**Visit note: 100 mL glass media bottle**

The customer supplies teaching and research laboratories that mix, sterilise, store and pour culture media and buffers. They want a reusable, graduated glass bottle with a screw cap, 200,000 a year. It is an everyday, mid-priced item: it must outlast throwaway ware, but it isn't a premium piece.

**Must fit**
- Racks and shaker clamps for ISO 4796-1 bottles: body 56 ±0.5 mm across, glass 100 ±1 mm high.
- GL45 neck to DIN 168-1, so their dispensers and filter tops screw on.
- Basket tiers: 115 mm high at most, capped. Bottles stand side by side, so nothing may stick out past the body.
- Sampling tools up to 27 mm wide go in through the mouth.

**Must do**
- Hold 100 mL below the neck and at least 120 mL to the brim.
- Show the volume from 20 to 80 mL, within 5 mL.
- Weigh no more than 190 g empty, with its cap.
- Stand on a 15° slope.
- Pour without a drip running down the thread.
- Stay tight on its side, from room temperature to −40 °C. No pressure rating.
- Close at 1.5 N m and open at 2 N m or less, in gloves, within three turns.
- Vent within three quarters of a turn, with the cap still held. They always loosen it for steam.

**Must survive**
- Steam at 121 °C for 15 minutes or 134 °C for 3 minutes, with peaks of 140 °C.
- Laboratory washers, brushes, 70% ethanol and bleach. Anything that comes off for cleaning does so by hand.

**Our side**
We are a laboratory-ware maker with the usual trade around us: plastics and rubber moulders, glassworks, lamp workers, printers and etchers, metal pressers and turners, liner cutters and packers.

## Design

## What the brief really loads

A full bottle weighs about 270 g, or 2.6 N, so strength in the hand is easy. The hard cases are these:

- **Heat and chill.** Glass comes out of steam and meets a cold bench.
- **Sealing at −40 °C.** Plastic shrinks far more than glass.
- **Sterilising.** A small turn must open a gas path while the thread still holds.
- **Pouring.** Water clings to glass and runs back to the thread.

## Choices at the start

| Question | Chosen | Alternative, and why it loses |
|---|---|---|
| Glass | Borosilicate 3.3 | Soda-lime: a sudden 60 K chill gives EαΔT/(1−ν) = 48 MPa, against 16 MPa |
| Forming | Press and blow | Tube worked in a flame: every neck is reheated and rolled singly, 200,000 times a year |
| Side wall | 3.5 mm | 5 mm: adds about 26 g, takes 12 mL, and 100 mL then stands in the neck |
| Seal | Plug in the bore, plus a rib on the rim | Loose flat liner: one more piece, with medium trapped behind it |
| Pouring edge | Separate plastic ring | Bare rim: its rounded edge is wetted, and a thin glass edge would chip |

## Fitting 100 mL under a GL45 neck

The body is 56 mm across and 49 mm inside. Its area is π × 24.5² = 1,886 mm², so 10 mL is 5.3 mm of height. About 97 mL lies below the shoulder at 57 mm, and 100 mL stands near 59 mm, clear of the neck at 68 mm. The shoulder and neck bring the brim to about 135 mL.

Seven marks run from 20 to 80 mL, long ones at every 20 mL. They are placed from the inside volume, which allows for the rounded floor. They are enamel, 0.5 mm wide, printed on the uncut wall; the drawing shows them as a faint line 0.05 mm deep.

The base is hollow, and its middle stands 1.2 mm off the bench. Three rows of stipple lift the standing ring 0.25 mm, so scratches and a cold bench meet the dots first. A turned bottom plate will join each row into one bead.

The bore is 30 mm. That leaves a glass rim 3.8 mm wide, rounded at both edges, for the ring to sit on.

## Sealing twice

A plug 4.4 mm deep hangs from the cap's roof. Its wall thins from 0.7 mm at the root to 0.3 mm at the tip, so it can spring inward. A round band, 30.36 mm across, presses on the bore 1.2 mm below the rim. The squeeze is 0.18 mm a side, a hoop strain of 0.18/15 = 1.2%, which polypropylene springs back from.

I estimate 120 N of total pressure on the bore. At a friction of 0.2 to 0.3 that drags with 120 × 0.3 × 15.2 mm = 0.55 N m at most in a 30 mm bore.

Then a rib lands on the ring's flange and clamps it to the glass. It is the stop and the second seal. About 1 N m of the closing torque is left for it. With friction of 0.25 at thread and rib, and the thread's lead, that gives 1,000/10.5 mm = 95 N. In the cold the skirt shrinks more than the short rib, so this seal tightens as the plug relaxes.

## Half a turn to vent

The GL45 pitch is 4 mm, so half a turn lifts the cap 2 mm. The plug's tip sits 1.8 mm below the rim and is then out. Gas passes through the thread's play: the neck is 44.7 mm and the cap 45.3 mm. Thread overlap is 10 mm, so the cap comes free at 2.5 turns and two turns still hold it while it vents. The lead angle is about 1.7°, far below the friction angle, so the thread locks itself.

## Keeping the thread dry

The ring carries liquid over the rim to an edge 0.4 mm thick, in a plastic that water wets poorly. The edge is 41.2 mm across and 1.4 mm above the glass. It can't grow much, because the cap's thread crests, 42.3 mm across, pass over it with 0.55 mm a side. The thread below stands 1.75 mm further out but 6.9 mm lower, so the stream falls clear of it beyond a tilt of 14°.

The ring snaps under a glass lip 38.6 mm across. Its bead catches 0.5 mm a side and stretches 0.5/18.8 = 2.7% to get there. The lip's back slopes 35° from the axis, so that the ring can be peeled off by thumb. The bead sits 0.15 mm high on that slope, which pulls the flange down. At 140 °C the ring grows about 0.3 mm a side, and 0.2 mm of catch remains.

## Materials and processes

| Piece | Material | Process | What it asks of the shape |
|---|---|---|---|
| Bottle | Borosilicate glass 3.3 | Pressed and blown in a split mould, annealed; scale printed and fired | Rounded inside corners, hollow base, round coarse thread |
| Pouring ring | Medical PP | Injection moulded; two slides free the skirt, then it strips warm off the core | Thin even wall, bead sloped on its upper side |
| Cap | Medical PP | Injection moulded, gated at the top centre; the centre pin draws first, then the core unscrews | Thread open to the ceiling, plug band 0.25 mm proud, draft, gate in a dimple |

PP bears steam, ethanol and bleach, and it flexes enough for both the plug and the snap. No bought parts are needed.

## Putting it together

1. Inspect and wash the annealed, printed bottle.
2. Press the ring on, flare upward, until the bead snaps home.
3. Screw the cap on to 1.5 N m.
4. Leak-test samples and pack.

## Check against the brief

- **Body and glass height:** 56 and 100 mm as drawn; whether the mould holds ±0.5 and ±1 mm is to be measured.
- **GL45 neck:** met for the thread. A flat-lined closure meets the pouring edge before the glass, so its seal with the ring on is to be tested. The ring can come off.
- **Capped height:** met, 104 mm shut and 106 mm vented, against 115 mm.
- **Nothing past the body:** met, the cap is 54 mm across, the body 56 mm.
- **Mouth:** met, 30 mm for 27 mm tools; the ring's opening is 32 mm.
- **Capacity:** met, 100 mL below the neck and about 135 mL to the brim, where 120 mL is asked.
- **Scale within 5 mL:** missed at the worst sizes. A side wall 0.3 mm out, a body 0.5 mm out and a floor 1 mm out shift the top mark by 2.0 + 1.7 + 1.9 = 5.6 mL. The wall or floor must be held closer, then tested.
- **Mass:** met, 170 g of the 190 g allowed; a wall and floor too thick by as much add about 10 g.
- **15° slope:** met for tipping. Empty and capped, the centre of mass is about 52 mm up and the outer dots stand at 21.5 mm: atan(21.5/52) = 22°. Not sliding takes a friction of tan 15° = 0.27, to be tested wet.
- **No drip on the thread:** to be tested.
- **Tight to −40 °C:** to be tested. Cooling takes about 0.1 mm of the plug's squeeze. Frozen, 100 mL of medium grows to about 109 mL; whether ice cracks the glass needs a trial.
- **Closing and opening torque:** to be tested. I expect to open it with 1.4 N m just after closing and about 1 N m once the rib has settled. In a bore 0.3 mm under size the plug could drag with 0.55 × 0.33/0.18 = 1 N m, which leaves the rib about half its load.
- **Turns and venting:** met, 2.5 turns to free, of three, and half a turn to vent. The three quarters allowed lift 3 mm, which leaves 1.2 mm for the thread's play.
- **Steam and cleaning:** suitable materials; repeated cycles to be tested, and chills too: from 140 °C to a 20 °C bench the glass could see 32 MPa.
- **Ring off by hand:** to be tested. A square pull may need 75 to 100 N, so it should be peeled from one side.
- **Price level:** not costed; quotes must come before release.

These weak spots stay open:

- **Bore spread.** I expect ±0.3 mm on the bore. The widest leaves 0.03 mm of squeeze a side, so in the cold that bottle relies on the rim seal. The narrowest strains the plug 2.2%, and it will take some set. The glassworks must narrow this spread.
- **Small lips.** A lip 0.3 mm under size leaves the hot ring only 0.05 mm of catch. The lip needs a closer tolerance, or the bead more depth.
- **Cold plastic.** PP is brittle at −40 °C, so I claim no drop resistance there. The customer has yet to say whether it is needed; if so, the grade must change.
- **Thick neck.** The glass is up to about 7 mm thick at the thread, against 3.5 mm in the body, so annealing matters most there, and the stress left in it must be measured.

design.py (build123d, millimetres) builds the pieces and their assembly, and ends with product, the parts list, where each made piece names the folder of its shop programs. Its other words: bodies: what moves as one, the first standing still; joins: how the copies of a body hold; joints: a tree, each at 0 in the pose drawn; holds_by: the pair that keeps a setting, or hand, or load; flexible: thin and springy; stops: copies that meet at the end of a range; order: each copy with the way it comes from, and how far; show: about six seconds of the product at work; comes_out: pulls right out; yearly: how many are made in a year; spec: the ratings, loads, sizes and flows of such a product; lead: screwed in along its way.

FILE: design.py
import math

from build123d import *


# GL45 thread to DIN 168-1: round, one start, right hand
THREAD_D, PITCH = 45, 4  # the neck is 44.7 and the cap 45.3, and a loosened cap vents through that play; both plain at one size
THREAD_R = THREAD_D / 2
TURNS = 2.5  # from shut to free

# Bottle, 100 mL to ISO 4796-1
BODY_R, GLASS_H, BORE_R = 28, 100, 15
WALL = 3.5
ROOM_R = BODY_R - WALL
FLOOR_Z = 5
PUSH_UP = 1.2  # hollow of the base
FOOT_R, HEEL_Z = 25.6, 12
SHOULDER_Z = 57
RIDGE_R, RIDGE_Z = 24.8, 63
NECK_R, NECK_Z = 21, 68
COLLAR_R, COLLAR_Z = 23.4, 74.5
THREAD_Z0, THREAD_Z1 = 81, 94.5
RIM_ROUND = 0.8

# Lip for the pouring ring: a long lead-in, a round crest, and a sloping back that runs into a round groove
RIM_R, LIP_R, GROOVE_R = 18.8, 19.3, 18.6
CREST, LIP_H, GROOVE_H = 2.2, 3, 5.3  # depths under the rim: the crest's top and bottom, and the groove's end
BACK = math.tan(math.radians(35))  # from the axis, so that the ring peels off by thumb and strips off its core

# Stipple on the standing ring
DOT_ROWS, DOTS = (17.5, 19.5, 21.5), 40
DOT_R, DOT_H = 0.8, 0.25  # the turned bottom plate joins the dots of each row into one bead

# Scale on the side; its angles run from the front toward +x
MARKS_ML = range(20, 81, 10)
SCALE_AT, LONG_TICK, SHORT_TICK = 6, 16, 9.5
LINE_W, LINE_DEPTH = 0.5, 0.05  # enamel printed on the uncut wall; drawn as a faint, round-bottomed engraving
LINE_R = LINE_W**2 / (8 * LINE_DEPTH) + LINE_DEPTH / 2

# Pouring ring, drawn free; z = 0 is the glass rim
RING_R, FLARE_H, EDGE_T = 20.6, 1.4, 0.4  # pouring edge, 0.5 a side inside the cap's thread crests (42.3 across)
RING_WALL, RING_SKIRT = 0.5, 3.9
FLANGE_R, FLANGE_T = 16, 0.6  # covers the flat of the rim
CATCH = 0.5  # of the bead under the lip; 0.2 is left at 140 C
DRAW_DOWN = 0.15  # the bead stands so much too high on the lip's back, and pulls the flange tight on the rim
BEAD_R, BEAD_TOP = LIP_R - CATCH, DRAW_DOWN - LIP_H

# Cap; z = 0 is its lower edge
CAP_H = 25
BAND_R, BAND_H = 27, 5.5
GRIP_R, GRIP_H = 25.7, CAP_H - BAND_H
EDGE_R = 1.5
LEAN = math.tan(math.radians(1.5))  # draft
FLUTES, FLUTE_R, FLUTE_DEPTH = 40, 2.3, 0.65
DIMPLE_R, DIMPLE_DEPTH, GATE_R = 2.3, 0.6, 0.7
CEILING = 23.6  # depth of a GL45 cap
MOUTH_R = 24.3
HEADROOM = 2.6  # from the rim to the ceiling
ROOT_ROUND = 0.4
CAP_Z = GLASS_H + HEADROOM - CEILING
CAP_THREAD_Z = THREAD_Z1 - TURNS * PITCH - CAP_Z  # from here it runs out at the ceiling, so that the core unscrews

# Plug seal, drawn free: a thin lip whose round band springs against the bore
SQUEEZE = 0.012 * BORE_R  # a side: the strain that PP springs back from; cooling to -40 C takes 0.1 mm of it
SEAL_DEPTH, TIP_DEPTH = 1.2, 1.8  # under the rim: half a turn lifts the tip out, and the bottle vents
PLUG_ROOT, PLUG_TIP = 0.7, 0.3  # its wall
SEAL_R, SEAL_Z, TIP_Z = BORE_R + SQUEEZE, CEILING - HEADROOM - SEAL_DEPTH, CEILING - HEADROOM - TIP_DEPTH
PLUG_R = SEAL_R - 0.25  # the band stands no prouder than strips off the core
TIP_R = SEAL_R - 0.3  # its end, where the bevel starts

# Rim seal and stop: a rib that clamps the ring's flange on the glass, the harder as the skirt shrinks with cold
RIB_R, RIB_ROOT, RIB_LAND = 17.4, 0.8, 0.6
RIB_Z = CEILING - HEADROOM + FLANGE_T

# Half sections: corners (r, z), or (r, z, radius) where they are rounded
GLASS_BASE = [(0, PUSH_UP), (12, PUSH_UP, 10), (16, DOT_H, 4)]
GLASS_OUTSIDE = [
    (FOOT_R, DOT_H, 4.2), (BODY_R, HEEL_Z, 40), (BODY_R, SHOULDER_Z, 12),  # heel and body
    (RIDGE_R + 0.2, RIDGE_Z - 1, 2), (RIDGE_R - 0.2, RIDGE_Z + 1, 2), (NECK_R, NECK_Z, 4),  # shoulder with its ridge
    (NECK_R, COLLAR_Z - 2.3, 1), (COLLAR_R, COLLAR_Z - 1.2, 1.5), (COLLAR_R, COLLAR_Z + 1.2, 1.5), (NECK_R, COLLAR_Z + 2.3, 1),  # collar
    (NECK_R, THREAD_Z0 - 1, 1), (THREAD_R, THREAD_Z0), (THREAD_R, THREAD_Z1),  # GL45 neck
    (GROOVE_R, GLASS_H - GROOVE_H, 1), (GROOVE_R, GLASS_H - LIP_H - (LIP_R - GROOVE_R) / BACK, 1),  # groove
    (LIP_R, GLASS_H - LIP_H, 1), (LIP_R, GLASS_H - CREST, 4), (RIM_R, GLASS_H, RIM_ROUND),  # lip
]
GLASS_FLOOR = [(0, FLOOR_Z), (ROOM_R - 1.5, FLOOR_Z, 3.5), (ROOM_R, HEEL_Z + 1, 30)]
GLASS_INSIDE = GLASS_FLOOR + [
    (ROOM_R, SHOULDER_Z - 1, 10), (NECK_R - 4, NECK_Z - 1, 10),
    (BORE_R, GLASS_H - 12, 30), (BORE_R, GLASS_H, RIM_ROUND),  # bore that the plug seals in, and the round that leads it in
]

RING_OUTSIDE = [
    (BEAD_R + RING_WALL, -RING_SKIRT), (LIP_R + RING_WALL, BEAD_TOP, 1.5),  # skirt, which follows the lip with an even wall
    (RIM_R + RING_WALL + 0.1, 0, 0.8), (RING_R, FLARE_H - EDGE_T),  # flare
]
RING_TOP = [(RING_R, FLARE_H), (RIM_R, FLANGE_T, 2), (FLANGE_R + FLANGE_T, FLANGE_T, 0.5), (FLANGE_R, 0)]  # pouring face
RING_INSIDE = [
    (RIM_R, 0, RIM_ROUND), (LIP_R, -CREST, 2), (LIP_R, BEAD_TOP, 1),  # seat on the lip
    (BEAD_R, BEAD_TOP - CATCH / BACK, 0.3), (BEAD_R, -RING_SKIRT, 0.2),  # snap bead
]

CAP_OUTSIDE = [
    (0, CAP_H), (GATE_R, CAP_H), (GATE_R + 0.2, CAP_H - DIMPLE_DEPTH, 0.3), (DIMPLE_R - 0.7, CAP_H - DIMPLE_DEPTH, 1), (DIMPLE_R, CAP_H),  # gate in its dimple
    (GRIP_R - GRIP_H * LEAN, CAP_H, EDGE_R), (GRIP_R, BAND_H),  # grip
    (BAND_R - BAND_H * LEAN, BAND_H, 0.4), (BAND_R, 0),  # band
]
CAP_INSIDE = [
    (MOUTH_R, 0), (MOUTH_R - 0.1, CAP_THREAD_Z - 2, 1), (THREAD_R, CAP_THREAD_Z), (THREAD_R, CEILING, ROOT_ROUND),  # lead-in and GL45 thread
    (RIB_R + RIB_ROOT / 2, CEILING, ROOT_ROUND), (RIB_R + RIB_LAND / 2, RIB_Z),  # rib
    (RIB_R - RIB_LAND / 2, RIB_Z), (RIB_R - RIB_ROOT / 2, CEILING, ROOT_ROUND),
    (PLUG_R + 0.03, CEILING, ROOT_ROUND), (PLUG_R, SEAL_Z + 0.8, 1),  # plug
    (SEAL_R, SEAL_Z + 0.1, 0.4), (SEAL_R, SEAL_Z - 0.1, 0.3), (TIP_R, TIP_Z),  # its band and bevel
]
CAP_HOLLOW = [
    (TIP_R - PLUG_TIP, TIP_Z), (PLUG_R - PLUG_ROOT, CEILING, ROOT_ROUND),  # inside of the plug
    (2 * DIMPLE_R, CEILING, 3), (DIMPLE_R, CEILING - DIMPLE_DEPTH, 3), (0, CEILING - DIMPLE_DEPTH),  # even wall under the dimple
]
UPRIGHT = (Align.CENTER, Align.CENTER, Align.MIN)


def section(corners):
    """A half section about Z through the corners."""
    with BuildSketch(Plane.XZ) as sketch:
        with BuildLine():
            FilletPolyline([c[:2] for c in corners], radius=[c[2] if len(c) == 3 else 0 for c in corners], close=True)
        make_face()
    return sketch.sketch


def ticks():
    """The height of each mark, from the volume inside the glass, and the angle that it spans."""
    with BuildPart() as room:
        revolve(section(GLASS_FLOOR + [(ROOM_R, SHOULDER_Z), (0, SHOULDER_Z)]), Axis.Z)
    return [(SHOULDER_Z - (room.part.volume - 1000 * ml) / (math.pi * ROOM_R**2), SHORT_TICK if ml % 20 else LONG_TICK) for ml in MARKS_ML]


def make_bottle():
    marks = ticks()
    low, high = marks[0][0] - LINE_W / 2, marks[-1][0] + LINE_W / 2
    side, line_centre = Plane.XZ.rotated((0, 0, SCALE_AT - 90)), BODY_R - LINE_DEPTH + LINE_R
    with BuildPart() as bottle:
        revolve(section(GLASS_BASE + GLASS_OUTSIDE + GLASS_INSIDE[::-1]), Axis.Z)
        # Stipple, each row half a step on from the last
        for row, radius in enumerate(DOT_ROWS):
            with Locations((0, 0, DOT_R)), PolarLocations(radius, DOTS, start_angle=row * 180 / DOTS):
                Sphere(DOT_R)
        with Locations((0, 0, low)), PolarLocations(line_centre, 1, start_angle=SCALE_AT - 90):
            Cylinder(LINE_R, high - low, align=UPRIGHT, mode=Mode.SUBTRACT)
        for level, angle in marks:
            with BuildSketch(side), Locations((line_centre, level)):
                Circle(LINE_R)
            revolve(axis=Axis.Z, revolution_arc=angle, mode=Mode.SUBTRACT)
    return bottle.part


def make_ring():
    with BuildPart() as ring:
        revolve(section(RING_OUTSIDE + RING_TOP + RING_INSIDE), Axis.Z)
    return ring.part


def make_cap():
    with BuildPart() as cap:
        revolve(section(CAP_OUTSIDE + CAP_INSIDE + CAP_HOLLOW), Axis.Z)
        # Grip: round flutes that leave narrow ribs, and widen toward the top for draft
        with Locations((0, 0, BAND_H)), PolarLocations(GRIP_R - FLUTE_DEPTH + FLUTE_R, FLUTES):
            Cone(FLUTE_R, FLUTE_R + GRIP_H * LEAN, GRIP_H, align=UPRIGHT, mode=Mode.SUBTRACT)
    return cap.part


if __name__ == "__main__":
    assembly = Compound(children=[
        Location((0, 0, 0)) * make_bottle(),  # Bottle-1
        Location((0, 0, GLASS_H)) * make_ring(),  # Pouring ring-1
        Location((0, 0, CAP_Z)) * make_cap(),  # Cap-1
    ])

FREE_ANGLE = 360 * TURNS  # the thread lets go, and the cap lifts straight off
VENT_ANGLE = 180  # the plug is out of the mouth
LIFT = 20  # straight up from the thread's end, until the cap is clear of the ring
NECK_THREAD = {"male": True, "d": THREAD_D, "pitch": PITCH, "from": [0, 0, THREAD_Z1], "to": [0, 0, THREAD_Z0]}
CAP_THREAD = {"male": False, "d": THREAD_D, "pitch": PITCH, "from": [0, 0, CAP_THREAD_Z], "to": [0, 0, CEILING]}
ON_CAP = {"grip": "Cap-1", "at": [GRIP_R - 0.2, 0, CAP_Z + 15], "hold": "Bottle-1", "source": "worked"}
TURN_CAP = {"joint": "cap", "by": [["Cap-1", "Bottle-1"], ["Cap-1", "Pouring ring-1"]], **ON_CAP}
CLOSING = [[FREE_ANGLE, 5], [95, 10], [55, 550], [35, 450], [10, 450], [0, 1500]]  # N mm: the plug enters and drags, then the rib lands
OPENING = [[0, 0], [1, 1000], [10, 450], [35, 450], [95, 10]]  # N mm: the plug and the settled rib break away together, then the plug drags alone
ON_BODY = {"grip": "Bottle-1", "at": [BODY_R, 0, 35], "by": ["weight"], "source": "worked"}

product = {
    "name": "100 mL glass media bottle with GL45 screw cap",
    "yearly": 200000,
    "pieces": {
        "Bottle": {"folder": "bottle", "material": "borosilicate glass 3.3", "finish": "clear", "threads": [NECK_THREAD]},
        "Pouring ring": {"folder": "ring", "material": "PP medical", "finish": "#f7a81b plastic", "flexible": True},  # its thin skirt stretches over the lip
        "Cap": {"folder": "cap", "material": "PP medical", "finish": "#f7a81b plastic", "threads": [CAP_THREAD]},
    },
    "bodies": {"bottle": ["Bottle-1", "Pouring ring-1"], "cap": ["Cap-1"]},
    "joins": [["Pouring ring-1", "Bottle-1", "snap"]],
    "joints": [{"name": "cap", "type": "screw", "on": "bottle", "moves": "cap", "at": [0, 0, GLASS_H], "axis": [0, 0, 1], "pitch": PITCH,
                "range": [0, FREE_ANGLE], "comes_out": True, "holds_by": ["Cap-1", "Bottle-1"]}],  # the plug's grip and the self-locking thread
    "stops": [{"joint": "cap", "at": 0, "between": ["Cap-1", "Pouring ring-1"]}],
    "order": [
        {"put": ["Bottle-1"]},
        {"put": ["Pouring ring-1"], "from": [0, 0, 1], "travel": 10},
        {"put": ["Cap-1"], "path": [[0, 0, TURNS * PITCH], [0, 0, LIFT]], "lead": PITCH, "at": [0, 0, GLASS_H]},
    ],
    "show": [{"move": {"cap": VENT_ANGLE}, "seconds": 1.5}, {"move": {"cap": FREE_ANGLE}, "seconds": 2}, {"move": {"cap": 0}, "seconds": 2.5}],
    "spec": {
        "size": [2 * BODY_R, 2 * BODY_R, CAP_Z + CAP_H],
        "grams": 170,
        "mates": [["Bottle-1", "GL45 neck"], ["Cap-1", "GL45 cap"]],
        "wetted": ["Bottle-1", "Pouring ring-1", "Cap-1"],
        "meets": ["water", "ethanol", "bleach", "autoclave"],
        "range_c": [-40, 140],  # heated only with the cap loose
        "flows": [{"of": "water", "bar": 0, "in": [0, 0, 50], "out": [0, 0, GLASS_H + 25], "open": {"cap": FREE_ANGLE}, "shut": {"cap": 0}}],
        "acts": [
            {"act": "lift", "mate": "bench", "from": 0, "to": 100, "curve": [[0, 0], [1, 1.65], [100, 1.65]], **ON_BODY},
            {"act": "screw cap open", "from": 0, "to": FREE_ANGLE, "curve": OPENING + [[FREE_ANGLE, 5]], **TURN_CAP},
            {"act": "lift cap off", "mate": "GL45 neck", "from": 0, "to": LIFT, "by": ["weight"], "curve": [[0, 0], [1, 0.1], [LIFT, 0.1]], **ON_CAP},
            {"act": "screw cap close", "from": FREE_ANGLE, "to": 0, "curve": CLOSING, **TURN_CAP},
            {"act": "loosen cap to vent for steam", "from": 0, "to": VENT_ANGLE, "curve": OPENING + [[VENT_ANGLE, 5]], **TURN_CAP},
        ],
    },
}
